**Background**

A grounds contractor keeps orchards, embankments and rough grass. The steep parts are still cut by hand, because ride-on machines roll over there. The contractor needs a tracked remote-controlled mower, so that the operator can stand clear. It runs its own fleet, mends it in its own workshop and pays for every repair.

**Goals**

- Cut a swath 1000 mm wide, with the height set from the remote control anywhere from 25 to 130 mm.
- Climb banks of 35 degrees in short runs, and hold there with the power off.
- Travel at 3.5 km/h or more on the level.
- Work for 1.5 hours at full load without refuelling or recharging.
- Travel between plots with the cutter stopped.
- Obey the remote control from 200 m. If the signal is lost, travel and cutter must stop by themselves.
- Let a mechanic with hand tools change the cutting edges and the wearing parts of the cutter's drive, with the power unit left in place.

**Constraints**

- Volume: 300 machines a year.
- Purchase price: no more than 15,000 euros.
- Propulsion power: 2000 W. On-board electrical system: 24 V, as in the rest of the fleet.
- Size: no more than 1550 mm wide, to fit between the trailer's sides; 1450 mm long, for its bed; and 700 mm high, to pass under branches.
- Mass: no more than 360 kg with an empty tank, for the trailer's payload.
- Mean ground pressure: no more than 15 kPa, to spare wet turf.
- Tip speed of any rotary cutter: no more than 96.5 m/s.
- Environment: rain, wet grass and dust.

The designer's answer:

## What a 35-degree bank asks

My mass budget is 295 kg, but the pieces add up to about 324 kg, so I size with 324.

- Slope pull: 324 × 9.81 × sin 35° = 1820 N. On a sprocket of 114.6 mm pitch radius that is 104 N m per side, plus the track's own resistance.
- Tipping sideways: the track centres are 611 mm from the middle, so the centre of mass would have to lie 611 / tan 35° = 873 mm up. The whole machine is lower than that.
- Tipping backwards: the end rollers are 420 mm from the middle, which gives 600 mm for a centre of mass near mid-length.
- Ground pressure: 3180 N / (2 × 840 × 150 mm) = 12.6 kPa. Tracks 120 mm wide would give 15.8 and fail.

## Where the power comes from

| Option | Result | Verdict |
|---|---|---|
| Battery only | 11.5 kW × 1.5 h = 17 kWh, or 115 kg at 150 Wh/kg; about 380 kg in all before blade motors | over 360 kg, and dear |
| Engine with hydrostatic tracks | strong on banks, but adds oil hoses, a cooler and a second repair skill | loses on repair |
| Engine for the blades and a generator, electric tracks | uses the fleet's 24 V; each track has its own motor | chosen |

An 11.5 kW vertical-shaft engine drives the cutter and a 2.5 kW generator by belt. Two 12 V, 20 Ah batteries cover the peaks.

Each track has a 1000 W motor at 3000 rpm and a 30:1 gearbox. The sprocket turns at 100 rpm and moves 720 mm of track per turn, which is 4.3 km/h; 40:1 would give 3.2 and miss the target. Each side gives 81 N m rated and 190 N m peak. The bank's 104 N m lies between them, so climbs must be short, and slower than full speed. The 6 N m motor brakes hold 6 × 30 = 180 N m.

## A metre of cut in a short machine

| Option | Result |
|---|---|
| One 1000 mm rotor | lengthens the 792 mm deck by about 250 mm; the machine passes 1500 mm |
| Two rotors abreast | their circles overlap, so they need timed belts |
| Two 514 mm rotors, staggered 234 mm | swaths overlap by 28 mm; blades clear each other by 22 mm at worst, untimed |

I take the third. At 1:1 from a 3600 rpm engine the tips would run at π × 0.514 × 60 = 96.9 m/s, just too fast. Pulleys of 106 and 116 mm bring that to 88 m/s.

Each spindle has one SPA belt. With all the engine's power in the blades, a belt carries 5.75 kW at 18.9 m/s, or 304 N. A sprung idler keeps some 200 N in the slack strand, so a pulley pulls its spindle with about 700 N. The upper 6205 bearing then sees 1.5 kN at the higher belt, for a calculated life near 4200 hours. The belt isn't proven yet: 5.75 kW is more than a standard SPA belt is rated for on so small a pulley. The maker must confirm the aramid belt I've drawn, with its 76 mm back idler, or the drive needs larger pulleys or more belts.

An electromagnetic clutch and brake under the engine drives both spindle belts. The generator's pulley sits above it and always turns, so the machine travels with its blades braked.

## Raising the engine with the deck

An engine fixed in the hull would need belts that follow 130 mm of lift. I stand it on a folded bridge on the deck, so that all the pulleys stay in line. The price is a lift of about 111 kg.

Cranks and links, all 210 mm long, form a parallelogram that keeps the deck level from 20 to 150 mm. The worst point is the highest cut: 1089 N × 207 mm = 225 N m on the shaft. The actuators push at a 99 mm arm, so each gives 1.14 kN of its 2.5 kN. Their screws lock themselves, and their 76 mm stroke ends where the cutting range does.

At that height the links are only 10 degrees below level and pull along the deck with some 700 N each. The lugs therefore have long feet, 280 mm in front and 420 mm behind, to spread the load over 3 mm plate.

## Hanging tracks on a sheet-metal hull

The side plates are 3 mm steel. Each track's beam hangs on a shelf with three gussets, because half the weight, 1590 N, acts 83 mm outside the plate.

The sprocket is overhung by 72 mm from its outer bearing. Peak pull is 190 / 0.1146 = 1660 N, which makes 119 N m. A 40 mm square tube ties the two gearboxes together and keeps that moment off the plates. Shims at its ends take up welding error.

Eight rollers a side run on sealed 6204 bearings. A screw pushes the idler forward to tension the track.

## Processes for 300 a year

The price rules out press tools for the hull. Laser cutting and a brake need none, and the bends keep an inside radius of one thickness. Only the roller, at 4800 a year, earns an injection mould.

| Pieces | Material | Process |
|---|---|---|
| Sheets of hull, lid, deck, bridge, covers | S235, 1.5 to 4 mm | laser, brake; mostly welded; powder coat |
| Links, lugs, cranks | S235, 5 and 8 mm | laser; eyes for bushes reamed |
| Beams, pedestals, sleeves, sliders | S235 tube | sawn, welded |
| Roller axles | S355 | turned, welded in |
| Sprockets, idlers | ductile iron | sand cast with draft, then bored |
| Rollers | PA6-GF30 | moulded, bearing seat turned |
| Spindles; housings | C45; aluminium 6061-T6 | turned |
| Pulleys | cast iron | turned, broached |
| Blades | 42CrMo4 | laser, hardened, ground |
| Fuel tank, 9 litres | HDPE | rotationally moulded |
| Front skirts | natural rubber | die cut |

Engine, generator, gearmotors, clutch, actuators, tracks, belts, bearings and all electrics but the control board are bought.

## Leads that follow the deck

The charge, starter, earth and engine leads pass through gripping bushes in the bulkhead and hang in loops long enough for the full lift. The fuel hose and throttle cable have slack too. The control board sits in a gasketed box.

When the radio signal fails, the contactor opens, the track and blade brakes fall in, the ignition is earthed and the fuel valve shuts.

## Building and mending it

The hull is welded and coated first. Idlers, rear electrics and drives follow. Each track goes on while its rollers are off, then the rollers slide onto their axles inside it. The deck is built complete on a bench, raised into the hull and pinned. Tank, control box, rear panel and lid close the job.

A blade comes off with one bolt. For a belt, the lid, the belt covers and a hatch under the deck come off, and the clutch drops out while the engine stays.

The spindle bearings need a press, so I stock the spindle as a spare, complete with bearings and housing; it fits either side. With the lid, belt cover, rotor, belt and pulley off, four housing bolts free the old one. It rises 63 mm to clear the deck, which brings its top to 66 + 63 = 129 mm above it, with nothing fixed over the shaft. The generator's hood overhangs the right housing's flange from 122 mm up, but the flange rises only to 12 + 63 = 75 mm, so the power unit stays.

## Check against the brief

| Target | Verdict |
|---|---|
| 1000 mm swath | met, 1000 |
| Cut 25 to 130 mm | met, 20 to 150 |
| 35-degree climb and hold | peak torque and brakes suffice, 190 and 180 N m against 104; grip (friction of 0.70), motor heat and engine lubrication to be tested; the engine's maker must first give its tilt limit |
| 3.5 km/h | met, 4.3 |
| 1.5 h at full load | to be tested; about 1.6 h at 0.35 kg/kWh |
| Travel with cutter stopped | met |
| 200 m range; stop on lost signal | to be tested; the receiver sits under a steel lid, and if that costs range it needs an aerial outside, which the model lacks |
| Hand-tool repair | met, power unit in place, for blades, belts and spindles; a spindle is changed complete, as its bearings need a press |
| 300 a year | met by the processes chosen |
| 15,000 euros | not costed; a hull without press tools and bought drives serve it, but suppliers' prices must be added up before release |
| 2000 W, 24 V | met, 2 × 1000 W at 24 V |
| 1550 × 1450 × 700 mm | met, 1372 × about 1300 × 644, the height with the throttle lever upright |
| 360 kg | met on the estimate of 324; to be weighed |
| 15 kPa | met, 12.6 |
| 96.5 m/s | met, 88 at 3600 rpm; the governor must be set to stay below 3900 |
| Rain, wet grass, dust | to be tested |

The trade-offs are mine:

- The machine is about 10 per cent over my mass budget.
- Steep climbs overload the motors, so they must be short.
- The rollers have no springs and the deck does not float, so rough ground reaches both.
- Below a 32 mm steel lip, only rubber closes the deck's front, and stones can fly out through it, so safe guarding is missed there. Before release, hinged steel flaps that can't reach the blades must close it to below them and pass a thrown-object test; they add weight and may press tall grass down, so the cut in rough grass must be tested with them on. Their hinges, thickness and stops have still to be worked out: a flap that hangs from the lip to 8 mm below the blades is 46 mm long and swings 32 mm back at blade height, but the blades pass only 26 mm behind the lip. The model doesn't yet have these flaps.
- Track tension needs a spanner.

design.py (build123d, millimetres) builds the pieces and their assembly, and ends with product, the parts list, where each made piece names the folder of its shop programs. Its other words: bodies: what moves as one, the first standing still; joins: how the copies of a body hold; joints: a tree, each at 0 in the pose drawn; stops: copies that meet at the end of a range; loops: pins that close a linkage; couples: gears, screws, belts and cables; followers: pushed along until they touch; springs: their two ends; cables: drawn only; order: each copy with the way it comes from, and how far; show: about six seconds of the product at work; yearly: how many are made in a year; spec: the ratings, loads, sizes and flows of such a product; drives: what moves each axis; tools: tool points with their payload. Part 1 of 5:

FILE: design.py
"""Tracked remote-controlled hybrid mower, 1000 mm cut. x is to its right, y forward, z up."""

import functools
import math

from build123d import *


SIDES = (1, -1)  # right, left
LIGHT, THIN, SHEET, PLATE, CHEEK, THICK = 1.5, 2, 3, 4, 5, 8  # stock thicknesses; a bend's inside radius is one thickness
CLEAR = {3: 3.4, 4: 4.5, 5: 5.5, 6: 6.6, 8: 9, 10: 11}  # clearance holes
SLIP, TIGHT = 0.03, 0.05  # taken off a shaft that slides into its hole; added to one that is pressed in
BEARING_GRIP, JOURNAL_GRIP = 0.02, 0.01  # interference of an outer ring (N7) and of an inner ring (k5)
ALLOY_GRIP, NYLON_GRIP = 0.03, 0.2  # of an outer ring in aluminium, which warms, and in nylon, which swells
TAB_PLAY = 0.3  # of a tab in its slot
WIDE = {5: 6.6, 6: 7.5}  # clearance holes that take up a weldment's error
CLINCH_SHANK, STANDOFF_D, STUD_D = 8.7, 4.2, 5  # holes for M6 clinch nuts, M3 standoffs and M5 clinch studs

# Hull
HULL_IN = 525
HULL_OUT = HULL_IN + SHEET
HULL_BOTTOM, LEDGE_TOP = 176, 503
HULL_TOP = LEDGE_TOP - 2 * SHEET
NOSE_Y, REAR_Y = 650, -600
NOSE_LINE = [(528, HULL_BOTTOM), (NOSE_Y, 307), (NOSE_Y, 398), (558, HULL_TOP)]
REAR_LINE = [(-564, HULL_TOP), (REAR_Y + THIN, 465), (REAR_Y + THIN, 276), (-498, HULL_BOTTOM)]
LEDGE_OUT, LEDGE_Y = 560, (-540, 555)
LEDGE_HOLE_X, LEDGE_HOLES = 546, (-495, 15, 513)
JIG_HOLES, JIG_HOLE_D = [(408, 305), (408, 190), (-182, 308)], 12
DOUBLER = [(-440, 307), (430, 268), (430, 320), (-440, 356)]
NOSE_SLOTS, NOSE_SLOT_PITCH, NOSE_SLOT, NOSE_SLOT_UP = 34, 30, (74, 8), 64
NOSE_STRAP_Y, NOSE_STRAP_H = 455, 40  # its rear end and its height
BULKHEAD_Y, BULKHEAD_TOP = -322, 546
FLOOR = HULL_BOTTOM + THIN
TUBE, TUBE_WALL = 30, 3  # cross members and lift rails
TUBE_TOP = 500
TUBE_Z = TUBE_TOP - TUBE / 2
CROSS_Y, STAY_Y = (-362, -145), 470

# Rear panel
PANEL_SCREW_X, PANEL_SCREW_Z, PANEL_SCREW_UP = 514, (295, 436), 25
PANEL_TAB = (24, 6)  # length and thickness
VENTS, VENT_X, VENT_PITCH, VENT_W = 9, 310, 25, 6
VENT_TOP, VENT_STEP, VENT_BOTTOM, VENT_LAST_BOTTOM = 440, 11, 287, 324
BUTTON_AT, ISOLATOR_AT, METER_AT, BEACON_AT = (-218, 430), (-62, 412), (62, 412), (218, 430)
BUTTON_D, ISOLATOR_D, BEACON_D, METER_CUT = 19, 22, 16, (54, 26)
ISOLATOR_BODY, ISOLATOR_STUDS, ISOLATOR_TAGS, ISOLATOR_FLAT = (56, 36), (8, 30, 16), (12, -21), 1.5

# Lid
LID_TOP, LID_HALF, LID_BEVEL = 552, 524.5, 28
LID_REAR, LID_FRONT, LID_FRONT_LEAN = -562, 541, 11
LID_EDGE, LID_SKIRT = 501, 476
LID_SCREW_Z, LID_SCREW_Y = 486, (-512, -272, -8, 238, 527)
OPENING_Y, OPENING, OPENING_R = 189, (560, 572), 110
RIM_HALF, RIM_HALF_LONG, RIM_CORNER, RIM_H = 302, 330, (100, 120), 8
LID_SLOT_W, LID_SLOT_PITCH = 5, 20
LID_SLOT_IN, LID_SLOT_OUT = (334, 390), (458, 497)  # the ends of the foremost slot
LID_SLOTS_RIGHT, LID_SLOTS_LEFT, LID_SLOT_LEFT_END = 20, 13, 232
RAIL_X, RAIL_Y, RAIL_TOP = (434, -367), -322, 618
RAIL_D, RAIL_WALL, RAIL_SPAN, RAIL_BEND = 20, 2, 418, 32
POST_D, POST_SPAN, POST_COPE = 18, 138, 6
LID_UNDER = 18  # handrails, posts and fins reach so far below the lid's top
FIN_X, FIN_Y, FIN_LONG, FIN_H = (-315, -359, -383, -431), 126, 164, 22
THROTTLE_Y, THROTTLE_Z, THROTTLE_SCREWS, THROTTLE_LEAN, THROTTLE_SWING = 152, 568, 48, 22, 70
THROTTLE_SCREW_Z = 565
THROTTLE_CABLE_AT, THROTTLE_HOLE = (-336, 200), 12
FILLER_AT, FILLER_HOLE = (-410, -314), 64
LID_RIB_Y, LID_RIB_X, LID_RIB_H = 290, (286, 490), 25

# Lamps
LAMP_X, LAMP_Z, LAMP, LAMP_SCREWS = 372, 354, (160, 54, 8), 132
PUSH_CLIP_AT, PUSH_CLIP_HOLE = (591, 397), 6.5

# Running gear
TRACK_X, TRACK_W, TRACK_PITCH, TRACK_LINKS = 611, 150, 60, 48
BAND, LUG_H, GUIDE_H, CORD = 18, 12, 30, 15
ROLLER_D, ROLLER_W, ROLLER_PITCH, ROLLER_IN = 134, 26, 280, 32
ROLLER_Z = LUG_H + BAND + ROLLER_D / 2
ROLLER_Y = [(k - 1.5) * ROLLER_PITCH for k in range(4)]
ROLLER_SEAT, ROLLER_HUB_D, ROLLER_PARTING, ROLLER_RIBS = 7, 70, 17, 6
WHEEL_BEARING, WHEEL_CLIP = (20, 47, 14), (47, 49.5, 1.75)  # 6204; DIN 472 bore, groove and thickness
AXLE_D, AXLE_BODY, AXLE_NECK_D, AXLE_HALF, AXLE_THREAD = 40, 29, 26, 66, (16, 1.5)
AXLE_WASHER = (17, 30, 3)
AXLE_SHOULDER = ROLLER_IN + ROLLER_SEAT
BEAM, BEAM_Y, BEAM_MITRE = (50, 60, 3), (-468, 470), 12
BEAM_BOTTOM = ROLLER_Z + AXLE_D / 2
SHELF_TOP = BEAM_BOTTOM + BEAM[1] + SHEET
SHELF_OUT, SHELF_Y = 645, (-495, 490)
GUSSET_Y, GUSSET, FRONT_GUSSET_Y, FRONT_GUSSET = (-463, -129), (110, 107, 14, 19), 437, (108, 70, 9, 17.5)  # reach, height, toe, hollow
IDLER_Y, IDLER_Z, IDLER_D, IDLER_W = 485, 270, 156, 22
IDLER_HUB, IDLER_SPOKES, IDLER_SEAT, IDLER_THREAD = (70, 68), 6, 18, 20
SLEEVE, SLEEVE_WALL, SLEEVE_Y = 50, 4, (161, 361)
SLIDER, SLIDER_WALL, SLIDER_Y = 40, 3, (84, 388)
PEDESTAL_Y = (14, 360)
PEDESTAL_TOP = IDLER_Z - SLEEVE / 2
FORK_HALF, FORK_H, FORK_TIP_H, FORK_TIP = 49, 60, 40, 15
IDLER_AXLE_HALF = FORK_HALF - CHEEK
SCREW_PLATE_Y, SCREW_PLATE_T, SCREW_PLATE_H = 26, 20, 48
TENSION_SCREW, TENSION_BACK, TENSION_ON = (16, 110), SLIDER_Y[1] - SLEEVE_Y[1], 25
SPROCKET_Y, SPROCKET_Z, SPROCKET_TEETH, SPROCKET_SPOKES = -513, 335, 12, 4
SPROCKET_ROOT = round(SPROCKET_TEETH * TRACK_PITCH / math.tau - CORD, 1)  # the track's cords run on the pitch circle
SPROCKET_TIP, SPROCKET_W = 110, 20
SPROCKET_HUB_D, SPROCKET_HUB, SPROCKET_SET_SCREW, SPROCKET_KEY_ANGLE = 60, (-31, 17), -22, 45
DOG_POINT, DOG_ANGLE, DOG_DEPTH = (5.5, 4.3), 90, 3.5  # from the key, and into the shaft
CAST_DRAFT, CAST_STOCK = 3, 2.5

# Track drive
DRIVE_SHAFT_D, DRIVE_SHAFT_END, DRIVE_KEY = 28, 671, (8, 7, 40)
DRIVE_BEARING = (30, 55, 13)  # 6006
FLANGE_D, FLANGE_T, FLANGE_BOSS, FLANGE_PCD, FLANGE_SEAT = 95, 8, (64, 22), 80, 18
GEAR_OFFSET, GEAR_LEAN, GEAR_BACK = 118, 16, -100
GEAR_RATIO, SPUR_RATIO = 30, 1.4
MOTOR_D, MOTOR_LONG, MOTOR_PCD, MOTOR_FOOT = 110, 150, 130, 12
TERMINAL_BOX, TERMINAL_BOX_Z = (47, 73, 40), -110  # from and to the motor's axis, width
PLUG_D, PLUG_HOLE = 16, 24
TIE, TIE_WALL, TIE_PLATE, TIE_FACE = 40, 3, 76, GEAR_BACK + 2
SHIM, SHIMS = 1, 2  # at each end of the tie beam

# Deck lift
CUT, CUT_RANGE = 120, (20, 150)
LINK, LINK_TOP_ANGLE, LEVER, CRANK_ANGLE, EYE_R = 210, 10, 105, 121, 18
LIFT_X, FORK_GAP = 455, 30
LIFT_SHAFT_AT, LIFT_TUBE, LIFT_TUBE_HALF = (535, 330), (25, 5), 520
LINK_PIN_AT, ACTUATOR_PIN_AT = (122, 440), (165, 440)
PIN_D, PIN_HOLE, PIN_HEAD, PIN_GROOVE = 12, 12.3, (18, 3), (9, 1.15)
PIN_GRIP, PIN_PLAY = FORK_GAP + 2 * CHEEK + 1, 0.1
BUSH_D, BUSH_LONG, BUSH_COLLAR_D, BUSH_LEAD = 18, 29, 24, 1.5
CRANK_WEB, CRANK_TABS, TAB_LONG = (34, 172), (58, 148), 24  # along the arm
FRONT_LUG, REAR_LUG, LUG_WAIST_H, LUG_TOE_H = (280, 54), (420, 76), 40, 6  # lengths of foot and waist, and heights above the deck
ACTUATOR_ROD, ACTUATOR_NUT = (25, 255), (30, 12)  # diameter and length
PILLOW_X, PILLOW_H, PILLOW_BOLTS, PILLOW_FOOT, PILLOW_SEAT_T = 503, 36.5, 105, 15, 12  # UCP205

# Deck and cutter
DECK_TOP, DECK_HALF, DECK_Y, DECK_SIDE, DECK_LIP, DECK_RIB_H = CUT + 70, 513, (-300, 492), 78, 32, 45
SKIRT_T, SKIRT_LONG, SKIRT_PITCH, SKIRT_TOOTH, SKIRT_DROP = 5, 506, 20, 18, 52
SKIRT_X, SKIRT_SCREW_DOWN, SKIRT_SCREWS, STRIP_W = 254, 20, (-225, -75, 75, 225), 20
ENGINE_Y, ENGINE_BOLTS, GENERATOR_BOLTS = 134, 180, 90
HATCH_HOLE, HATCH_PCD, HATCH_D, HATCH_PAN, HATCH_BEND, HATCH_DRAIN = 150, 188, 208, (156, 34), 5, 10
BRIDGE_H, BRIDGE_HALF, BRIDGE_FOOT, BRIDGE_Y = 95, 150, 186, (-270, 330)
BRIDGE_ARCHES, BRIDGE_ARCH_H, BRIDGE_BOLT_X, BRIDGE_BOLT_Y = [(-75, 175), (35, 260)], 70, 169, (-240, -125, 310)
COVER_Y, COVER_LONG, COVER_X, COVER_FOOT = (75, 100), 350, (124, 335), 22
COVER_STUDS, COVER_TOP_STUD = [(347, 120), (347, -120)], (132, 0)
ENGINE_Z = DECK_TOP + BRIDGE_H
HOOD_HALF, HOOD_H, HOOD_FOOT, HOOD_Y, HOOD_WALL_END = 220, 190, 246, (-245, 0), -108
HOOD_SCREW_X, HOOD_SCREW_Y = 235, (-228, -128)
SPINDLE_AT, ROTOR_D = [(243, -28), (-243, 206)], 514  # the rotors' swaths overlap by 28, and their blades pass each other by 22
GENERATOR_Y, GENERATOR_PILOT = -158, 50
SPINDLE_BEARING, SPINDLE_CLIP = (25, 52, 15), (52, 55, 2)  # 6205; DIN 472
SPINDLE_D, SPINDLE_KEY, SPINDLE_ENDS, SPINDLE_KEY_Z = 20, (6, 6, 18), (-63, 66), (-49, 41)  # heights from the deck's top
SPINDLE_SEATS, END_THREAD = (-21, 2), (8, 14)
HOUSING_D, HOUSING_LOW, HOUSING_TOP, HOUSING_FLANGE, HOUSING_BOLTS = 66, -37, 18, (116, 12), (40, 87)
BLADE_T, BLADE_W, BLADE_PIVOT, BLADE_EDGE, BLADE_BEVEL = 5, 50, 150, 75, 25
CARRIER_T, CARRIER_W, CARRIER_BOLTS, CARRIER_PILOT = 6, 88, 60, 34
BLADE_BUSH, BLADE_SPIGOT, BLADE_PLAY = (20, 36, 4.5), (15, 5.5), 0.5  # sleeve, flange and its thickness; the spigot in the carrier
BLADE_BOLT, BLADE_BOLT_HEAD = (10, 30), 22.4  # ISO 10642
CARRIER_Z = CUT + BLADE_T + BLADE_PLAY
HUB_FLANGE, HUB_D, HUB_NOSE = (80, 9), 40, 32
HUB_H = DECK_TOP + SPINDLE_SEATS[0] - SPINDLE_BEARING[2] - CARRIER_Z - CARRIER_T
END_WASHER_D = 40
BELT, BELT_DATUM, GROOVE_DEPTH, GROOVE_ANGLE = (12.7, 10), 2.8, 14, 34  # SPA, ISO 4183
BELT_LENGTHS = {"Right belt": 932, "Left belt": 857, "Generator belt": 932}
ENGINE_PULLEY_D, ENGINE_PULLEY_LONG, PULLEY_D, GROOVE_PITCH = 106, 18, 116, 20
PULLEY_GROOVE_AT, PULLEY_RIM = 15, 20
PULLEY_LONG = 2 * PULLEY_GROOVE_AT + GROOVE_PITCH
PULLEY_Z = DECK_TOP + SPINDLE_SEATS[1] + SPINDLE_BEARING[2]
BELT_Z = [PULLEY_Z + PULLEY_GROOVE_AT + k * GROOVE_PITCH for k in range(3)]
CRANK_D, CRANK_END, CRANK_KEY, CRANK_THREAD = 25.4, -109.5, (6.35, 6.35, 76), (11.11, 1.27)  # 1 x 4 5/16 inch shaft, 7/16-20 UNF
CLUTCH_D, CLUTCH_Z, CLUTCH_FIELD_H, CLUTCH_LUG, CLUTCH_LUG_ANGLE = 136, DECK_TOP - 18, 22, (96, 16), 53  # the lug's reach and width
CLUTCH_LEAD_AT, CLUTCH_LEAD_HOLE = (112, 282), 12
TAIL_PIPE, TAIL_PIPE_AT, TAIL_PIPE_BEND, TAIL_PIPE_END = (28, 2), (197, 385), 56, 42
TAIL_PIPE_TOP, TAIL_PIPE_LOW, TAIL_PIPE_SCREW, TAIL_PIPE_HOLE = ENGINE_Z + 44, DECK_TOP - 38, 12, 48
FAN_GUARD_D, FAN_GUARD_Z = 208, (263, 299)

# Belt tensioners, right, left and generator. A spring presses a flat pulley on the back of each belt's slack strand.
TENSION_PIVOT, TENSION_Z = (-50, 88), 16  # from the driven pulley, along and across its belt; above the deck
TENSION_ARM, TENSION_TAIL, TAIL_ANGLES = 100, 68, (180, 180, 66)
TENSION_SWING = (-16, 22)  # off the belt, to fit it; into it, as it stretches by 3 per cent
TENSION_PULLEY, TENSION_HUB, PULLEY_SPACER = (76, 20), (20, 17), (25, 10.2)  # diameter and height; the spacer's bore
POST_HEAD, POST_NECK = (32, 4), 20
SPRING, SPRING_LONG, SPRING_ANGLES, SPRING_HOLE = (2.8, 22, 109), 165, (128, 128, 10), 7  # wire, outside and free length; from hole to hole
SPRING_LUG, SPRING_TAB = 22, 12

# Tank and electrics
TANK_X, TANK_Y, TANK_BOTTOM, TANK_WALL, TANK_R = (-512, -262), (-345, -162), 272, 3.5, 8
NECK_D, NECK_HOLE, NECK_TOP, NECK_FLANGE = 44, 38, 590, 4
OUTLET_AT, OUTLET_D, HOSE_D, HOSE_Z, PICK_UP = (-375, -200), 12, 10, TUBE_TOP + 8, (14, 26)
HOSE_CLIP_REACH, FUEL_INLET = 18, (-150, 0, 125)  # from the hose to its clip's stud; on the engine
SPILL_CUP_D, DRAIN_D, DRAIN_Z, DRAIN_CLIP_AT = 76, 8, TUBE_TOP + 10, (-70, 255)
STRAP_X, CRADLE_IN, CRADLE_TOP, CRADLE_LIP = -320, -258, 455, 26
CRADLE_SCREWS = [(-178, 284), (-178, 351), (-275, 425), (-275, 441)]
PAD_T, PAD_W = 10, 30
PAD_SCREWS = {1: [(-282, 199), (-282, 216)], -1: [(-275, 190), (-275, 207)]}
LONG_PAD_SCREWS = [(-178, 190), (-178, 248)]
SADDLE_SCREWS = [(-275, 426), (-275, 444)]
BOX_X, BOX_Y, BOX_BOTTOM, BOX_SCREW_X = (292, 512), (-344, -163), 402, (317, 487)
BOX_HOLE_D, BOX_HOLE_Z, BOX_REAR_HOLES, BOX_FRONT_HOLE = 26, 450, (350, 435), 360
BOX_LEADS, WAY_PITCH = [dict.fromkeys(range(7), 4), {1: 5, 3: 4, 5: 7}, {1: 5, 3: 5, 5: 5, 6: 4}], 6.5  # way and diameter, in each grommet
GASKET, GASKET_SQUEEZED, GASKET_LAND, GASKET_CORNER = 3, 2, 10, 4
BOARD, STANDOFF = (160, 110, 1.6), 10
BOARD_HOLES = [(74, 49), (74, -49), (-74, 49), (-74, -49), (-22, 9), (46, 9)]
BATTERY, BATTERY_X, BATTERY_Y = (181, 77, 170), 94, -372
TRAY_H, TRAY_PLAY = 25, 0.5
CLAMP_Y, CLAMP_BOLT_X = -352, 198
DRIVER, DRIVER_AT, DRIVER_SCREWS = (130, 96, 55), (330, -415), (146, 70)
FUSE_AT, CONTACTOR_AT, UNIT_SCREWS = (140, -455), (10, -455), 100
REGULATOR, REGULATOR_AT, REGULATOR_SCREWS, REGULATOR_BOX, REGULATOR_STUDS = (130, 72, 84), (-165, -455), 146, 44, [(35, -22), (35, 0), (35, 22)]
CONTROL_FUSE_AT, CONTROL_FUSE, CONTROL_FUSE_SCREWS = (-60, -452), (28, 20, 40, 3, (-7, 7)), 46
FUSE, CONTACTOR = (80, 34, 30, 4, (25, -25)), (56, 50, 62, 20, (-14, 14))  # width, depth, height, corner, studs
PLUGS = {  # on the board
    "J6": (-66, -9), "J5": (-54, -9), "J7": (-42, -9), "J4": (-29, -9), "J1": (-12, -9), "J2": (4, -9), "J3": (24, -9), "J8": (44, -9), "J9": (64, -9),
    "J12": (-46, 9), "J11": (4, 9), "J10": (24, 9),
}
RECEIVER_Y, RECEIVER_SCREWS = -100, 26
HULL_GRIPS = [(498, 330), (435, 330), (466, 345), (500, 368)]  # in the bulkhead, for the leads to the deck: charge, earth, starter, engine control
DECK_GRIP_Y, DECK_GRIPS = -228, [(x, ENGINE_Z + 55) for x in (105, 135, 165)]  # the last three; the generator's socket grips its own
DECK_LEADS, LEAD_LANES, GRIP_HOLE = (14, 8, 8, 7), (-272, -292, -283, -261), 20  # the hole passes a lead's lug or plug
GENERATOR_SOCKET = (92, -60, 21)  # radius, angle and height
LOOM, LOOM_TIES, WALL_CLIPS = (32, -35, 10.5), (150, -150), (40, 400)  # from a cross member's middle, and radius; x of the ties; y of the clips


def polar(r, angle, about=(0, 0)):
    return about[0] + r * math.cos(math.radians(angle)), about[1] + r * math.sin(math.radians(angle))


def heading(a, b):
    return math.degrees(math.atan2(b[1] - a[1], b[0] - a[0]))


def middle(pair):
    return (pair[0] + pair[1]) / 2


def span(pair):
    return abs(pair[1] - pair[0])


def corners(width, length, about=(0, 0)):
    return [(about[0] + i * width / 2, about[1] + j * length / 2) for i in (1, -1) for j in (1, -1)]


def bolt_circle(pcd, turn=45, about=(0, 0)):
    return [polar(pcd / 2, turn + 90 * k, about) for k in range(4)]


def link_angle(cut):
    """How far the lift links hang below level at that height of cut."""
    return math.degrees(math.asin(math.sin(math.radians(LINK_TOP_ANGLE)) + (CUT_RANGE[1] - cut) / LINK))


def lever_tip(cut):
    return polar(LEVER, 180 + link_angle(cut) - CRANK_ANGLE, LIFT_SHAFT_AT)


def stroke(cut):
    """The actuator's travel from where it is drawn."""
    return math.dist(lever_tip(cut), ACTUATOR_PIN_AT) - math.dist(lever_tip(CUT), ACTUATOR_PIN_AT)


ARM_ANGLE = 180 + link_angle(CUT)
FRONT_HANG, REAR_HANG, ROD_PIN_AT = polar(LINK, ARM_ANGLE, LIFT_SHAFT_AT), polar(LINK, ARM_ANGLE, LINK_PIN_AT), lever_tip(CUT)
ACTUATOR_ANGLE = heading(ACTUATOR_PIN_AT, ROD_PIN_AT)
GEAR_ANGLE = 90 - GEAR_LEAN
MOTOR_AT = polar(GEAR_OFFSET, GEAR_ANGLE, (SPROCKET_Y, SPROCKET_Z))
BELT_SPANS = [math.dist((0, ENGINE_Y), spot) for spot in (*SPINDLE_AT, (0, GENERATOR_Y))]
BELT_ANGLES = [heading((0, ENGINE_Y), spot) for spot in (*SPINDLE_AT, (0, GENERATOR_Y))]
LIFT_RANGE = [round(stroke(cut), 1) for cut in CUT_RANGE]
PANEL_ANGLE = heading(REAR_LINE[1], REAR_LINE[0])
CRADLE_LIP_X = CRADLE_IN + CRADLE_LIP - 9
BOX_AT = (middle(BOX_X), middle(BOX_Y))
# The wheels that the track runs round, in turn: y, z and radius
TRACK_WHEELS = [(ROLLER_Y[0], ROLLER_Z, ROLLER_D / 2), (ROLLER_Y[-1], ROLLER_Z, ROLLER_D / 2), (IDLER_Y, IDLER_Z, IDLER_D / 2), (SPROCKET_Y, SPROCKET_Z, SPROCKET_ROOT)]


# Features and sketches that many pieces share


def beside(points, distance):
    """The polyline that runs at that distance to the left of the given one."""
    ways = [heading(a, b) for a, b in zip(points, points[1:])]
    turns = [(a, (b - a + 180) % 360 - 180) for a, b in zip([ways[0], *ways], [*ways, ways[-1]])]
    return [polar(distance / math.cos(math.radians(turn / 2)), way + turn / 2 + 90, point) for point, (way, turn) in zip(points, turns)]


def folded(points, t, plane):
    """The section of a folded sheet: one face follows the points, and the metal lies to their left."""
    other = beside(points, t)
    with BuildSketch(plane) as section:
        Polygon(*points, *other[::-1], align=None)
        for k in range(1, len(points) - 1):
            to_left = (heading(points[k], points[k + 1]) - heading(points[k - 1], points[k])) % 360 < 180
            for corner, radius in zip((other[k], points[k])[:: 1 if to_left else -1], (t, 2 * t)):
                fillet(section.vertices().sort_by_distance((*corner, 0))[0], radius)
    return section.sketch


def outline(points, plane=Plane.XY):
    """A polygon; a third number rounds that corner."""
    with BuildSketch(plane) as sketch:
        Polygon(*[p[:2] for p in points], align=None)
        for x, y, radius in (p for p in points if len(p) > 2):
            fillet(sketch.vertices().sort_by_distance((x, y, 0))[0], radius)
    return sketch.sketch


def tangents(wheels):
    """For circles (x, y, r) in anticlockwise order: the outward direction of the straight from each to the next."""
    return [heading(a, b) - math.degrees(math.acos((a[2] - b[2]) / math.dist(a[:2], b[:2]))) for a, b in zip(wheels, wheels[1:] + wheels[:1])]


def turned_through(wheels):
    """The angle through which a band turns on each circle; a negative radius is a wheel that presses on its back."""
    out = tangents(wheels)
    return [(out[k] - out[k - 1]) % 360 - 360 * (wheel[2] < 0) for k, wheel in enumerate(wheels)]


def wrapped(wheels, offset=0, plane=Plane.XY):
    """The face inside a band that is drawn tight round the circles."""
    out = tangents(wheels)
    with BuildSketch(plane) as sketch:
        with BuildLine():
            for k, (wheel, following, angle) in enumerate(zip(wheels, wheels[1:] + wheels[:1], turned_through(wheels))):
                CenterArc(wheel[:2], abs(wheel[2] + offset), out[k - 1] + 180 * (wheel[2] < 0), angle)
                Line(polar(wheel[2] + offset, out[k], wheel), polar(following[2] + offset, out[k], following))
        make_face()
    return sketch.sketch


def turn(profile, mode=Mode.ADD, at=Plane.XY):
    """Revolves a profile of (radius, height) about the plane's normal."""
    revolve(at * outline(profile, Plane.XZ), Axis(at.origin, at.z_dir), mode=mode)


def rounds(plane, d, spots, start, end, mode=Mode.ADD):
    """Round bosses at the spots of a plane, from one height to another."""
    with BuildSketch(plane.offset(start)) as sketch:
        with Locations(*spots):
            Circle(d / 2)
    extrude(sketch.sketch, end - start, dir=plane.z_dir, mode=mode)


def holes(plane, d, spots, start, end):
    rounds(plane, d, spots, start, end, Mode.SUBTRACT)


def slots(plane, width, ends, start, end):
    """Round-ended slots, each between two centres."""
    with BuildSketch(plane.offset(start)) as sketch:
        for a, b in ends:
            with Locations((middle((a[0], b[0])), middle((a[1], b[1])))):
                SlotCenterToCenter(math.dist(a, b), width, rotation=heading(a, b))
    extrude(sketch.sketch, end - start, dir=plane.z_dir, mode=Mode.SUBTRACT)


def tab_slots(tabs, start, end):
    """Slots along z for tabs, each given as its middle, direction, length and thickness."""
    with BuildSketch(Plane.XY.offset(start)) as sketch:
        for spot, angle, length, t in tabs:
            with Locations(spot):
                Rectangle(length + TAB_PLAY, t + TAB_PLAY, rotation=angle)
    extrude(sketch.sketch, end - start, dir=(0, 0, 1), mode=Mode.SUBTRACT)


def keyed_round(d, flat, plane):
    """A circle with a flat at its top."""
    with BuildSketch(plane) as sketch:
        Circle(d / 2)
        with Locations((0, d - flat)):
            Rectangle(d, d, mode=Mode.SUBTRACT)
    return sketch.sketch


def block(x, y, z, radius=0, mode=Mode.ADD):
    """A box between three pairs of coordinates, with its upright edges rounded."""
    with BuildSketch(Plane.XY.offset(min(z))) as sketch:
        with Locations((middle(x), middle(y))):
            RectangleRounded(span(x), span(y), radius) if radius else Rectangle(span(x), span(y))
    extrude(sketch.sketch, span(z), mode=mode)


def hexagon(flats, start, end, mode=Mode.ADD):
    with BuildSketch(Plane.XY.offset(start)) as sketch:
        RegularPolygon(flats / 2, 6, major_radius=False)
    extrude(sketch.sketch, end - start, mode=mode)


def box_tube(width, height, wall, length):
    """Rectangular steel tube along y, centred on the origin."""
    with BuildSketch(Plane.XZ) as section:
        RectangleRounded(width, height, wall + 1)
        RectangleRounded(width - 2 * wall, height - 2 * wall, 1, mode=Mode.SUBTRACT)
    extrude(section.sketch, length / 2, both=True)


def key_depth(key):
    """How deep a parallel key sits in its shaft."""
    return key[1] / 2 + 0.5


def keyseat(d, key, heights):
    """Keyseats on the +x side of a shaft along z."""
    slots(Plane.YZ, key[0], [((0, z - (key[2] - key[0]) / 2), (0, z + (key[2] - key[0]) / 2)) for z in heights], d / 2 - key_depth(key), d)


def keyway_top(d, key):
    return d / 2 - key_depth(key) + key[1] + 0.3


def keyway(d, key, start, end):
    block((0, keyway_top(d, key)), (-key[0] / 2, key[0] / 2), (start, end), mode=Mode.SUBTRACT)


def bore(d, start, end, lead=0.5):
    """A through bore along z with a lead-in at each end."""
    turn([(0, start), (d / 2 + lead, start), (d / 2, start + lead), (d / 2, end - lead), (d / 2 + lead, end), (0, end)], Mode.SUBTRACT)


def clip_groove(clip, start, way):
    """The groove of an internal circlip, from the face on which the bearing stops."""
    holes(Plane.XY, clip[1], [(0, 0)], start, start + way * (clip[2] + 0.1))


def tapped_end(d, pitch, face, way, depth):
    """A blind thread on the axis, with the drill's run-out and point behind it."""
    core, floor = (d - pitch) / 2, depth + 3 * pitch
    turn([(0, face), (d / 2, face), (d / 2, face + way * depth), (core, face + way * depth), (core, face + way * floor), (0, face + way * (floor + 0.6 * core))],
        Mode.SUBTRACT)


CENTRE = [(0, 0)]
ACROSS = Plane.YZ  # sketches in y and z
FACING = Plane.XZ  # sketches in x and z; its normal points to the rear


# Hull


def side_plate(side):
    """Its inner face lies at x = 0; y and z are the machine's."""
    with BuildPart() as plate:
        extrude(outline([*NOSE_LINE, *REAR_LINE], ACROSS), SHEET, dir=(1, 0, 0))
        ledge = folded([(LEDGE_OUT - HULL_IN, LEDGE_TOP), (0, LEDGE_TOP), (0, HULL_TOP - 10)], SHEET, FACING.offset(-LEDGE_Y[0]))
        extrude(ledge, span(LEDGE_Y), dir=(0, 1, 0))
        holes(Plane.XY, 8, [(LEDGE_HOLE_X - HULL_IN, y) for y in LEDGE_HOLES], HULL_TOP, LEDGE_TOP)
        for d, spots in (
            (WIDE[6], [(y, LID_SCREW_Z) for y in LID_SCREW_Y]),
            (DRIVE_BEARING[1] + 0.5, [(SPROCKET_Y, SPROCKET_Z)]),
            (CLEAR[8], bolt_circle(FLANGE_PCD, GEAR_ANGLE + 45, (SPROCKET_Y, SPROCKET_Z))),
            (PLUG_HOLE, [MOTOR_AT]),
            (JIG_HOLE_D, JIG_HOLES),
            (CLEAR[5], SADDLE_SCREWS if side > 0 else CRADLE_SCREWS),
            (CLEAR[4], PAD_SCREWS[side] + (LONG_PAD_SCREWS if side < 0 else [])),
        ):
            holes(ACROSS, d, spots, 0, SHEET)
        if side > 0:
            holes(ACROSS, PUSH_CLIP_HOLE, [PUSH_CLIP_AT], 0, SHEET)
        else:
            mirror(about=Plane.YZ, mode=Mode.REPLACE)
    return plate.part


def make_right_side_plate():
    return side_plate(1)


def make_left_side_plate():
    return side_plate(-1)


def make_doubler():
    with BuildPart() as doubler:
        extrude(outline(DOUBLER, ACROSS), SHEET / 2, both=True)
        holes(ACROSS, JIG_HOLE_D, JIG_HOLES[::2], -SHEET, SHEET)
    return doubler.part


def make_nose():
    slope = heading(NOSE_LINE[2], NOSE_LINE[3])
    upper = Plane((0, *NOSE_LINE[2]), x_dir=(-1, 0, 0), z_dir=(0, *polar(1, slope - 90)))
    first, last = (NOSE_SLOT_UP + way * (NOSE_SLOT[0] - NOSE_SLOT[1]) / 2 for way in (-1, 1))
    with BuildPart() as nose:
        extrude(folded([*NOSE_LINE[:3], polar(4, slope, NOSE_LINE[3])], THIN, ACROSS), HULL_IN, both=True)
        columns = [(k - (NOSE_SLOTS - 1) / 2) * NOSE_SLOT_PITCH for k in range(NOSE_SLOTS)]
        slots(upper, NOSE_SLOT[1], [((x, first), (x, last)) for x in columns], -THIN - 1, 1)
        holes(FACING, 14, [(s * LAMP_X, LAMP_Z) for s in SIDES], -NOSE_Y, THIN - NOSE_Y)
        holes(FACING, CLEAR[4], [(s * LAMP_X + way * LAMP_SCREWS / 2, LAMP_Z) for s in SIDES for way in SIDES], -NOSE_Y, THIN - NOSE_Y)
    return nose.part


def make_nose_strap():
    """Inside the side plate, it carries the track's side thrust from the shelf's front end to the nose."""
    low, slope = SHELF_TOP - SHEET, math.radians(heading(*NOSE_LINE[:2]))
    high = low + NOSE_STRAP_H
    front = [(NOSE_LINE[0][0] + (z - HULL_BOTTOM) / math.tan(slope) - THIN / math.sin(slope), z) for z in (low, high)]
    with BuildPart() as strap:
        extrude(outline([(NOSE_STRAP_Y, low, CHEEK), *front, (NOSE_STRAP_Y, high, CHEEK)], ACROSS), CHEEK / 2, both=True)
    return strap.part


def floor_studs():
    """For the fuse holders, the contactor, the regulator and the motor drivers."""
    units = [(x + way * UNIT_SCREWS / 2, y) for x, y in (FUSE_AT, CONTACTOR_AT) for way in SIDES]
    units += [(REGULATOR_AT[0] + way * REGULATOR_SCREWS / 2, REGULATOR_AT[1]) for way in SIDES]
    units += [polar(CONTROL_FUSE_SCREWS / 2, way * 90, CONTROL_FUSE_AT) for way in SIDES]
    return units + [spot for s in SIDES for spot in corners(*DRIVER_SCREWS, (s * DRIVER_AT[0], DRIVER_AT[1]))]


def make_belly_pan():
    """Floor and bulkhead of the rear bay. The tank and the control box fill the bulkhead's two notches."""
    top, box, cradle, lip = BULKHEAD_TOP + 1, BOX_X[0] - 4, CRADLE_IN + 5, CRADLE_IN + CRADLE_LIP + 4
    under_tank, under_lip, under_box = TANK_BOTTOM - 17, CRADLE_TOP - 3, BOX_BOTTOM - 3
    notches = (
        [(-HULL_OUT, under_tank), (cradle, under_tank, 4), (cradle, under_lip), (lip, under_lip, 4), (lip, top), (-HULL_OUT, top)],
        [(HULL_OUT, under_box), (HULL_OUT, top), (box, top), (box, under_box, 4)],
    )
    with BuildPart() as pan:
        extrude(folded([polar(4, -45, REAR_LINE[2]), REAR_LINE[3], (BULKHEAD_Y, HULL_BOTTOM), (BULKHEAD_Y, BULKHEAD_TOP)], THIN, ACROSS), HULL_IN, both=True)
        for notch in notches:
            extrude(outline(notch, FACING.offset(-BULKHEAD_Y)), 2 * THIN, both=True, mode=Mode.SUBTRACT)
        holes(FACING, GRIP_HOLE, HULL_GRIPS, -BULKHEAD_Y, THIN - BULKHEAD_Y)
        holes(Plane.XY, STUD_D, floor_studs(), HULL_BOTTOM, FLOOR)
        holes(Plane.XY, CLEAR[8], [(s * CLAMP_BOLT_X, CLAMP_Y) for s in SIDES], HULL_BOTTOM, FLOOR)
        holes(Plane.XY, 12, [(s * 460, -470) for s in SIDES], HULL_BOTTOM, FLOOR)  # drains
    return pan.part


def make_cross_member():
    """Along its own y; weld studs on it hold the tank strap, the cradle and the control box."""
    with BuildPart() as member:
        box_tube(TUBE, TUBE, TUBE_WALL, 2 * HULL_IN)
        holes(Plane.XY, 5, CENTRE, -TUBE, 0)  # vent
    return member.part


LIFT_RAIL_Y, STAY_X = (CROSS_Y[1] + TUBE / 2, STAY_Y + TUBE / 2 + 5), (LIFT_X + TUBE / 2, HULL_IN)


def make_rail_stay():
    """It ties the front end of a lift rail to the side plate."""
    with BuildPart() as stay:
        box_tube(TUBE, TUBE, TUBE_WALL, span(STAY_X))
        holes(Plane.XY, 5, CENTRE, -TUBE, 0)  # vent
    return stay.part


RECEIVER_THREADS = [RECEIVER_Y + way * RECEIVER_SCREWS / 2 - middle(LIFT_RAIL_Y) for way in SIDES]


def make_lift_rail():
    """Its two threads take the receiver."""
    with BuildPart() as rail:
        box_tube(TUBE, TUBE, TUBE_WALL, span(LIFT_RAIL_Y))
        holes(ACROSS, 3, [(y, 0) for y in RECEIVER_THREADS], -TUBE, 0)
    return rail.part


def make_anchor_cheek():
    rear, front, low = LINK_PIN_AT[0] - 20, ACTUATOR_PIN_AT[0] + 20, LINK_PIN_AT[1] - 20
    with BuildPart() as cheek:
        extrude(outline([(rear, low, 12), (front, low, 12), (front, TUBE_TOP - 9), (rear, TUBE_TOP - 9)], ACROSS), CHEEK / 2, both=True)
        holes(ACROSS, PIN_HOLE, [LINK_PIN_AT, ACTUATOR_PIN_AT], -CHEEK, CHEEK)
    return cheek.part


def make_pillow_seat():
    reach = HULL_IN - PILLOW_X
    with BuildPart() as seat:
        block((-reach, reach), (-PILLOW_BOLTS / 2 - 16, PILLOW_BOLTS / 2 + 16), (0, PILLOW_SEAT_T))
        holes(Plane.XY, 10, [(0, way * PILLOW_BOLTS / 2) for way in SIDES], 0, PILLOW_SEAT_T)
    return seat.part


def panel_screws(x):
    """Planes on the rear panel's inner face at its three screws, their normals pointing out."""
    upper = Plane((x, *polar(PANEL_SCREW_UP, PANEL_ANGLE, REAR_LINE[1])), x_dir=(1, 0, 0), z_dir=(0, *polar(1, PANEL_ANGLE + 90)))
    return [*(Plane((x, REAR_Y + THIN, z), x_dir=(1, 0, 0), z_dir=(0, -1, 0)) for z in PANEL_SCREW_Z), upper]


def make_panel_tab():
    """Welded inside the side plate, for one of the rear panel's screws."""
    reach, (length, t) = HULL_IN - PANEL_SCREW_X, PANEL_TAB
    with BuildPart() as tab:
        block((-reach, reach), (-length / 2, length / 2), (0, t))
        holes(Plane.XY, 6, CENTRE, 0, t)
    return tab.part


def make_rear_panel():
    vents = [(VENT_X + k * VENT_PITCH, VENT_BOTTOM if k < VENTS - 1 else VENT_LAST_BOTTOM, VENT_TOP - k * VENT_STEP) for k in range(VENTS)]
    through = (-REAR_Y - THIN, -REAR_Y)
    with BuildPart() as panel:
        extrude(folded(REAR_LINE[2::-1], THIN, ACROSS), HULL_OUT, both=True)
        slots(FACING, VENT_W, [((s * x, low + VENT_W / 2), (s * x, high - VENT_W / 2)) for s in SIDES for x, low, high in vents], *through)
        for d, spot in ((BUTTON_D, BUTTON_AT), (BEACON_D, BEACON_AT)):
            holes(FACING, d + 0.4, [spot], *through)
        isolator = Plane((ISOLATOR_AT[0], REAR_Y, ISOLATOR_AT[1]), x_dir=(1, 0, 0), z_dir=(0, -1, 0))
        extrude(keyed_round(ISOLATOR_D + 0.4, ISOLATOR_FLAT, isolator), 2 * THIN, both=True, mode=Mode.SUBTRACT)
        with Locations((METER_AT[0], REAR_Y, METER_AT[1])):
            Box(METER_CUT[0], 4 * THIN, METER_CUT[1], mode=Mode.SUBTRACT)
        for plane in panel_screws(PANEL_SCREW_X) + panel_screws(-PANEL_SCREW_X):
            holes(plane, WIDE[6], CENTRE, -1, THIN + 1)
    return panel.part


# Lid


def lid_slots():
    """The two ends of each slanted slot; the left group stops short of the throttle."""
    (x0, y0), (x1, y1) = LID_SLOT_IN, LID_SLOT_OUT
    right = [((x0, y0 - k * LID_SLOT_PITCH), (x1, y1 - k * LID_SLOT_PITCH)) for k in range(LID_SLOTS_RIGHT)]
    lost = [max(LID_SLOT_LEFT_END - a[1], 0) for a, _ in right[:LID_SLOTS_LEFT]]
    return right + [((-x0 - cut * (x1 - x0) / (y1 - y0), a[1] + cut), (-x1, b[1])) for (a, b), cut in zip(right, lost)]


def rail_feet(between):
    return [(x, RAIL_Y + way * between / 2) for x in RAIL_X for way in SIDES]


def make_lid():
    """Its top lies at z = 0."""
    top, edge, skirt, bevel = LID_HALF - LID_BEVEL, LID_EDGE - LID_TOP, LID_SKIRT - LID_TOP, LID_BEVEL * math.sqrt(2)
    rear, front, gap = LID_REAR + 2 * THIN, LID_FRONT - 2 * THIN, THIN + 0.4
    front_at = lambda z: LID_FRONT + LID_FRONT_LEAN * z / edge - gap
    with BuildPart() as lid:
        # Top and end flanges, cut to the outline of the bevels
        extrude(folded([(LID_FRONT + LID_FRONT_LEAN, edge), (LID_FRONT, 0), (LID_REAR, 0), (LID_REAR, edge)], THIN, ACROSS), LID_HALF, both=True)
        half = [(LID_HALF, edge - 5), (LID_HALF, -LID_BEVEL), (top + 4.5, -4.5), (top - 2, -4.5), (top - 2, 1)]
        extrude(outline([*half, *[(-x, z) for x, z in half[::-1]]], FACING), 2 * LID_FRONT, both=True, mode=Mode.INTERSECT)
        # Bevels and skirts, with ears that close the corners
        section = [(LID_HALF, skirt), (LID_HALF, -LID_BEVEL), (top, 0), (-top, 0), (-LID_HALF, -LID_BEVEL), (-LID_HALF, skirt)]
        extrude(folded(section, THIN, FACING.offset(-rear)), front - rear, dir=(0, 1, 0))
        for s in SIDES:
            slope = Plane((s * top, 0, 0), x_dir=(0, 1, 0), z_dir=(s, 0, 1))
            ears = [(LID_REAR + gap, -s * 5), (front_at(-3), -s * 5), (front_at(2 - LID_BEVEL), s * (2 - bevel)), (LID_REAR + gap, s * (2 - bevel))]
            extrude(outline(ears, slope), THIN, dir=-slope.z_dir)
            low = -LID_BEVEL - 2
            ears = [(LID_REAR + gap, low), (front_at(low), low), (front_at(edge), edge), (front_at(edge), skirt), (LID_REAR + gap, skirt)]
            extrude(outline(ears, ACROSS.offset(s * LID_HALF)), THIN, dir=(-s, 0, 0))
        for y, rise in zip((*CROSS_Y, STAY_Y), (8, 0.5, 0.5)):
            block((-HULL_IN, HULL_IN), (y - TUBE / 2 - 2, y + TUBE / 2 + 2), (skirt, TUBE_TOP + rise - LID_TOP), mode=Mode.SUBTRACT)
        holes(ACROSS, CLINCH_SHANK, [(y, LID_SCREW_Z - LID_TOP) for y in LID_SCREW_Y], -HULL_IN, HULL_IN)
        # Openings in the top
        block((-OPENING[0] / 2, OPENING[0] / 2), (OPENING_Y - OPENING[1] / 2, OPENING_Y + OPENING[1] / 2), (-THIN, 0), OPENING_R, Mode.SUBTRACT)
        slots(Plane.XY, LID_SLOT_W, lid_slots(), -THIN, 0)
        for x in FIN_X:
            block((x - SHEET / 2 - 0.15, x + SHEET / 2 + 0.15), (FIN_Y - FIN_LONG / 2 - 0.15, FIN_Y + FIN_LONG / 2 + 0.15), (-THIN, 0), mode=Mode.SUBTRACT)
        for d, spots in ((FILLER_HOLE, [FILLER_AT]), (THROTTLE_HOLE, [THROTTLE_CABLE_AT]), (RAIL_D + 0.2, rail_feet(RAIL_SPAN)), (POST_D + 0.2, rail_feet(POST_SPAN))):
            holes(Plane.XY, d, spots, -THIN, 0)
    return lid.part


def make_rim_half():
    """Half of the octagon round the engine opening."""
    half = [(0.25, -RIM_HALF_LONG), (RIM_HALF - RIM_CORNER[0], -RIM_HALF_LONG), (RIM_HALF, RIM_CORNER[1] - RIM_HALF_LONG)]
    with BuildPart() as rim:
        extrude(folded([*half, *[(x, -y) for x, y in half[::-1]]], SHEET, Plane.XY), RIM_H, dir=(0, 0, 1))
    return rim.part


RAIL_RISE = RAIL_TOP - RAIL_D / 2 - LID_TOP

def make_handrail():
    """Its origin lies on the lid's top, midway between its legs."""
    half = RAIL_SPAN / 2
    with BuildPart() as rail:
        with BuildLine(ACROSS):
            FilletPolyline((-half, -LID_UNDER), (-half, RAIL_RISE), (half, RAIL_RISE), (half, -LID_UNDER), radius=RAIL_BEND)
        with BuildSketch(Plane((0, -half, -LID_UNDER))):
            Circle(RAIL_D / 2)
            Circle(RAIL_D / 2 - RAIL_WALL, mode=Mode.SUBTRACT)
        sweep()
    return rail.part


def make_rail_post():
    """Coped to the handrail, whose axis is its y."""
    with BuildPart() as post:
        rounds(Plane.XY, POST_D, CENTRE, -RAIL_RISE - LID_UNDER, -POST_COPE)
        holes(Plane.XY, POST_D - 2 * RAIL_WALL, CENTRE, -RAIL_RISE - LID_UNDER, 0)
        holes(FACING, RAIL_D, CENTRE, -POST_D, POST_D)
    return post.part


def make_fin():
    half = FIN_LONG / 2
    with BuildPart() as fin:
        extrude(outline([(-half, -LID_UNDER), (half, -LID_UNDER), (half, FIN_H, 8), (-half, FIN_H, 8)], ACROSS), SHEET / 2, both=True)
        holes(ACROSS, CLEAR[5], [(THROTTLE_Y - FIN_Y + way * THROTTLE_SCREWS / 2, THROTTLE_SCREW_Z - LID_TOP) for way in SIDES], -SHEET, SHEET)
    return fin.part


def make_lid_rib():
    half = span(LID_RIB_X) / 2
    with BuildPart() as rib:
        extrude(outline([(-half, 0), (-half, -LID_RIB_H, 6), (half, -LID_RIB_H, 6), (half, 0)], FACING), SHEET / 2, both=True)
    return rib.part


# Track frames


def make_shelf():
    """Its inner edge lies at x = 0."""
    width = SHELF_OUT - HULL_OUT
    with BuildPart() as shelf:
        extrude(outline([(0, SHELF_Y[0]), (width, SHELF_Y[0], 28), (width, SHELF_Y[1], 6), (0, SHELF_Y[1])]), SHEET / 2, both=True)
    return shelf.part


def make_beam():
    """Its front end leans forward, clear of the track's guide teeth."""
    with BuildPart() as beam:
        box_tube(*BEAM, span(BEAM_Y) + BEAM[1])
        split(bisect_by=Plane((0, -span(BEAM_Y) / 2, 0), z_dir=(0, 1, 0)))
        split(bisect_by=Plane((0, span(BEAM_Y) / 2, 0), z_dir=(0, *polar(1, 180 - BEAM_MITRE))))
    return beam.part


def gusset(reach, height, toe, hollow):
    with BuildPart() as plate:
        with BuildSketch(FACING):
            with BuildLine():
                Polyline((10, height), (0, height), (0, 0), (reach, 0), (reach, toe))
                SagittaArc((10, height), (reach, toe), -hollow)
            make_face()
        extrude(amount=PLATE / 2, both=True)
    return plate.part


def make_gusset():
    return gusset(*GUSSET)


def make_front_gusset():
    """Low enough to pass under the idler."""
    return gusset(*FRONT_GUSSET)


AXLE_SEAT_END, AXLE_RELIEF = AXLE_SHOULDER + WHEEL_BEARING[2] - 1, (13.8, 2.5)


def make_roller_axle():
    """Welded under the beam; a 6204 bearing, a washer and a thin nut at each end."""
    seat, thread, end = WHEEL_BEARING[0] / 2 - SLIP / 2, AXLE_THREAD[0] / 2, AXLE_SEAT_END
    relief, width = AXLE_RELIEF[0] / 2, AXLE_RELIEF[1]
    half = [(AXLE_D / 2, AXLE_BODY - 1), (AXLE_D / 2 - 1, AXLE_BODY), (AXLE_NECK_D / 2, AXLE_BODY), (AXLE_NECK_D / 2, AXLE_SHOULDER), (seat, AXLE_SHOULDER),
        (seat, end - 0.5), (seat - 0.5, end)]
    half += [(relief, end), (relief, end + width), (thread, end + width), (thread, AXLE_HALF - 1), (thread - 1, AXLE_HALF), (0, AXLE_HALF)]
    with BuildPart() as axle:
        turn([*[(r, -z) for r, z in half[::-1]], *half])
    return axle.part


def make_pedestal():
    with BuildPart() as pedestal:
        box_tube(SLEEVE, PEDESTAL_TOP - SHELF_TOP, SLEEVE_WALL, span(PEDESTAL_Y))
    return pedestal.part


def make_sleeve():
    with BuildPart() as sleeve:
        box_tube(SLEEVE, SLEEVE, SLEEVE_WALL, span(SLEEVE_Y))
    return sleeve.part


def make_screw_plate():
    """Its origin lies on the tension screw's axis."""
    with BuildPart() as plate:
        block((-SLEEVE / 2, SLEEVE / 2), (-SLEEVE / 2, SCREW_PLATE_H - SLEEVE / 2), (0, SCREW_PLATE_T))
        holes(Plane.XY, TENSION_SCREW[0], CENTRE, 0, SCREW_PLATE_T)
    return plate.part


def make_screw_cheek():
    top, low = SCREW_PLATE_H - SLEEVE / 2 + 2, -SLEEVE / 2 - 17
    with BuildPart() as cheek:
        extrude(outline([(-2, low), (50, low, 2), (21, top, 3), (-2, top, 3)], ACROSS), PLATE / 2, both=True)
    return cheek.part


def make_slider():
    with BuildPart() as slider:
        box_tube(SLIDER, SLIDER, SLIDER_WALL, span(SLIDER_Y))
    return slider.part


def make_slider_cap():
    half = SLIDER / 2 - 2
    with BuildPart() as cap:
        block((-half, half), (-half, half), (0, CHEEK), 3)
    return cap.part


def make_fork_half():
    """Its origin lies on the idler's axis; the axle's bolt slips into its open slot."""
    back = SLIDER_Y[1] - IDLER_Y
    with BuildPart() as fork:
        extrude(folded([(0, back), (FORK_HALF, back), (FORK_HALF, FORK_TIP)], CHEEK, Plane.XY), FORK_H / 2, both=True)
        half = [(back, FORK_H / 2), (back + 2 * CHEEK, FORK_H / 2), (FORK_TIP, FORK_TIP_H / 2)]
        extrude(outline([*half, *[(y, -z) for y, z in half[::-1]]], ACROSS), FORK_HALF, both=True, mode=Mode.INTERSECT)
        slots(ACROSS, 10.4, [((0, 0), (2 * FORK_TIP, 0))], -FORK_HALF, FORK_HALF)
    return fork.part


def make_fork_brace():
    """It joins the backs of the fork's halves, and carries the track's pull to the slider."""
    half, high = FORK_HALF - 2 * CHEEK - 1, FORK_H / 2 - 4
    with BuildPart() as brace:
        block((-half, half), (-high, high), (0, THICK), 3)
    return brace.part


IDLER_AXLE_COLLAR, IDLER_AXLE_END = 26, IDLER_AXLE_HALF - 0.2


def make_idler_axle():
    seat, end = WHEEL_BEARING[0] / 2 - SLIP / 2, IDLER_AXLE_END
    half = [(IDLER_AXLE_COLLAR / 2, IDLER_SEAT), (seat, IDLER_SEAT), (seat, end - 0.5), (seat - 0.5, end), (0, end)]
    with BuildPart() as axle:
        turn([*[(r, -z) for r, z in half[::-1]], *half])
        for way in SIDES:
            tapped_end(10, 1.5, way * end, -way, IDLER_THREAD)
    return axle.part


IDLER_SPACER = (26, WHEEL_BEARING[0] + 0.5, IDLER_AXLE_HALF - IDLER_SEAT - WHEEL_BEARING[2])


def make_idler_spacer():
    with BuildPart() as spacer:
        rounds(Plane.XY, IDLER_SPACER[0], CENTRE, 0, IDLER_SPACER[2])
        holes(Plane.XY, IDLER_SPACER[1], CENTRE, 0, IDLER_SPACER[2])
    return spacer.part


# Wheels


def drafted(radius, height, way=-1):
    """The radius of a cast face at that height off the parting; way is 1 for a hollow face."""
    return radius + way * abs(height) * math.tan(math.radians(CAST_DRAFT))


def spoked_wheel(hub_d, hub_ends, rim_in, rim_out, rim_w, web, spokes, spoke_w, window_r):
    """Hub, web and rim about z, parted at z = 0, with a window between each two spokes."""
    halves = []
    for end in hub_ends:
        rim, mid = math.copysign(rim_w / 2, end), math.copysign(web / 2, end)
        halves.append([(0, end), (drafted(hub_d / 2, end - mid), end), (hub_d / 2, mid, 3), (rim_in, mid, 3), (drafted(rim_in, rim - mid, 1), rim, 1),
            (drafted(rim_out, rim), rim, 1)])
    turn([*halves[0], (rim_out, 0), *halves[1][::-1]])
    with BuildSketch() as windows:
        Circle(rim_in - 3.5)
        Circle(hub_d / 2 + 3.5, mode=Mode.SUBTRACT)
        with PolarLocations(rim_in / 2, spokes):
            Rectangle(rim_in, spoke_w, mode=Mode.SUBTRACT)
        fillet(windows.vertices(), window_r)
    for way in SIDES:
        extrude(windows.sketch, web / 2 + 1, dir=(0, 0, way), taper=-CAST_DRAFT, mode=Mode.SUBTRACT)


@functools.cache
def sprocket_casting():
    rim_in = SPROCKET_ROOT - 15
    with BuildPart() as casting:
        spoked_wheel(SPROCKET_HUB_D, (SPROCKET_HUB[0] - CAST_STOCK, SPROCKET_HUB[1] + CAST_STOCK), rim_in, SPROCKET_ROOT, SPROCKET_W, 10, SPROCKET_SPOKES, 28, 8)
        with BuildSketch() as ribs:
            with PolarLocations(middle((SPROCKET_HUB_D / 2, rim_in)), SPROCKET_SPOKES):
                Rectangle(rim_in - SPROCKET_HUB_D / 2 + 8, 10)
        tooth = outline([(SPROCKET_ROOT - 6, -15), (SPROCKET_TIP, -6, 3), (SPROCKET_TIP, 6, 3), (SPROCKET_ROOT - 6, 15)])
        with BuildSketch() as teeth:
            with PolarLocations(0, SPROCKET_TEETH):
                add(tooth)
        for way in SIDES:
            extrude(ribs.sketch, SPROCKET_W / 2 - 2, dir=(0, 0, way), taper=10)
            extrude(teeth.sketch, SPROCKET_W / 2 - 1.5, dir=(0, 0, way), taper=CAST_DRAFT)
    return casting.part


SET_SCREW_PLANE, DOG_SCREW_PLANE = (Plane((0, 0, SPROCKET_SET_SCREW), z_dir=(*polar(1, SPROCKET_KEY_ANGLE + angle), 0)) for angle in (0, DOG_ANGLE))


def make_sprocket():
    """z points outboard. One set screw clamps the key; the other's dog point stands in the shaft, and takes the track's side thrust."""
    with BuildPart() as sprocket:
        add(sprocket_casting())
        rounds(Plane.XY, 3 * SPROCKET_TIP, CENTRE, *SPROCKET_HUB, Mode.INTERSECT)
        bore(DRIVE_SHAFT_D, *SPROCKET_HUB)
        top, half = keyway_top(DRIVE_SHAFT_D, DRIVE_KEY), DRIVE_KEY[0] / 2
        extrude(outline([(0, -half), (top, -half), (top, half), (0, half)], Plane.XY.rotated((0, 0, SPROCKET_KEY_ANGLE))), SPROCKET_HUB_D, both=True, mode=Mode.SUBTRACT)
        for plane in (SET_SCREW_PLANE, DOG_SCREW_PLANE):
            holes(plane, 8, CENTRE, DRIVE_SHAFT_D / 2 - 1, SPROCKET_HUB_D)
    return sprocket.part


@functools.cache
def idler_casting():
    end = IDLER_HUB[1] / 2 + CAST_STOCK
    with BuildPart() as casting:
        spoked_wheel(IDLER_HUB[0], (-end, end), IDLER_D / 2 - 10, IDLER_D / 2, IDLER_W, 12, IDLER_SPOKES, 14, 5)
    return casting.part


def make_idler():
    """Bored through for two 6204 bearings, which stop on two circlips."""
    end = IDLER_HUB[1] / 2
    with BuildPart() as idler:
        add(idler_casting())
        rounds(Plane.XY, 2 * IDLER_D, CENTRE, -end, end, Mode.INTERSECT)
        bore(WHEEL_BEARING[1] - BEARING_GRIP, -end, end)
        for way in SIDES:
            clip_groove(WHEEL_CLIP, way * IDLER_SEAT, -way)
    return idler.part


ROLLER_CORE_D, ROLLER_LIP_D, ROLLER_WALL = WHEEL_BEARING[1] - 1, 41, 4


@functools.cache
def roller_moulding():
    """z points away from the beam. Hub and rim are cored from behind, and the bearing's seat is cored small."""
    r, hub, part, web = ROLLER_D / 2, ROLLER_HUB_D / 2, ROLLER_PARTING, ROLLER_WALL
    lip, core, face = ROLLER_LIP_D / 2, ROLLER_CORE_D / 2, ROLLER_W + 1
    boss, low = core + web, ROLLER_SEAT - web
    inboard = [(lip, ROLLER_SEAT), (lip + 0.1, low), (boss, low, 1), (boss + 0.3, face - web, 1), (hub - web - 0.2, face - web, 1), (hub - web, part, 1)]
    inboard += [(r - 9, part), (r - 7, part + 2), (r - web - 0.3, part + 2, 1), (r - web, 0, 1), (r - 0.3, 0, 1.5), (r, part)]
    outboard = [(r - 0.15, ROLLER_W, 1.5), (r - 4.5, ROLLER_W, 1), (r - 4.7, ROLLER_W - 3), (r - 10.8, ROLLER_W - 3), (r - 11, part + web), (hub, part + web),
        (hub - 0.2, face, 1), (core + 0.25, face), (core, ROLLER_SEAT)]
    with BuildPart() as roller:
        turn(inboard + outboard)
        with BuildSketch(Plane.XY.offset(part + web)) as ribs:
            with PolarLocations(middle((hub, r)) - 2, ROLLER_RIBS, 30):
                Rectangle(r - hub, web)
        extrude(ribs.sketch, 3.5, taper=10)
        with BuildSketch(Plane.XY.offset(low + 1)) as back_ribs:
            with PolarLocations(middle((boss, r)) - 2, ROLLER_RIBS):
                Rectangle(r - boss - 1, 2.2)
        extrude(back_ribs.sketch, part + 1 - low, taper=-1)
        with BuildSketch(Plane.XY.offset(part + 2)) as hub_ribs:
            with PolarLocations(hub - 6, ROLLER_RIBS):
                Rectangle(7, 2.7)
        extrude(hub_ribs.sketch, face - web - part - 2, taper=-1)
        pads = [polar(hub + 11, 60 * k + way * 12) for k in range(ROLLER_RIBS) for way in SIDES]
        rounds(Plane.XY, 9, pads, part + web, part + web + 0.5)  # ejector pads
    return roller.part


def make_roller():
    seat, mouth = (WHEEL_BEARING[1] - NYLON_GRIP) / 2, ROLLER_W + 1
    with BuildPart() as roller:
        add(roller_moulding())
        turn([(0, ROLLER_SEAT), (seat, ROLLER_SEAT), (seat, mouth - 0.5), (seat + 0.5, mouth), (0, mouth)], Mode.SUBTRACT)
        clip_groove(WHEEL_CLIP, ROLLER_SEAT + WHEEL_BEARING[2], 1)
    return roller.part


FLANGE_LIP_D = 48


def make_shaft_flange():
    """Centred on the gearbox's pilot; it holds the 6006 bearing under the sprocket's shaft."""
    seat, boss = (DRIVE_BEARING[1] - BEARING_GRIP) / 2, FLANGE_BOSS[0] / 2
    with BuildPart() as flange:
        outside = [(FLANGE_D / 2, 0), (FLANGE_D / 2, FLANGE_T - 1), (FLANGE_D / 2 - 1, FLANGE_T), (boss, FLANGE_T), (boss, FLANGE_BOSS[1] - 1),
            (boss - 1, FLANGE_BOSS[1])]
        turn([*outside, (FLANGE_LIP_D / 2, FLANGE_BOSS[1]), (FLANGE_LIP_D / 2, FLANGE_SEAT), (seat, FLANGE_SEAT), (seat, 0.5), (seat + 0.5, 0)])
        holes(Plane.XY, CLEAR[8], bolt_circle(FLANGE_PCD), 0, FLANGE_T)
    return flange.part


TIE_END = TIE_FACE - SHIMS * SHIM
TIE_LONG = 2 * (HULL_IN + TIE_END - THICK)
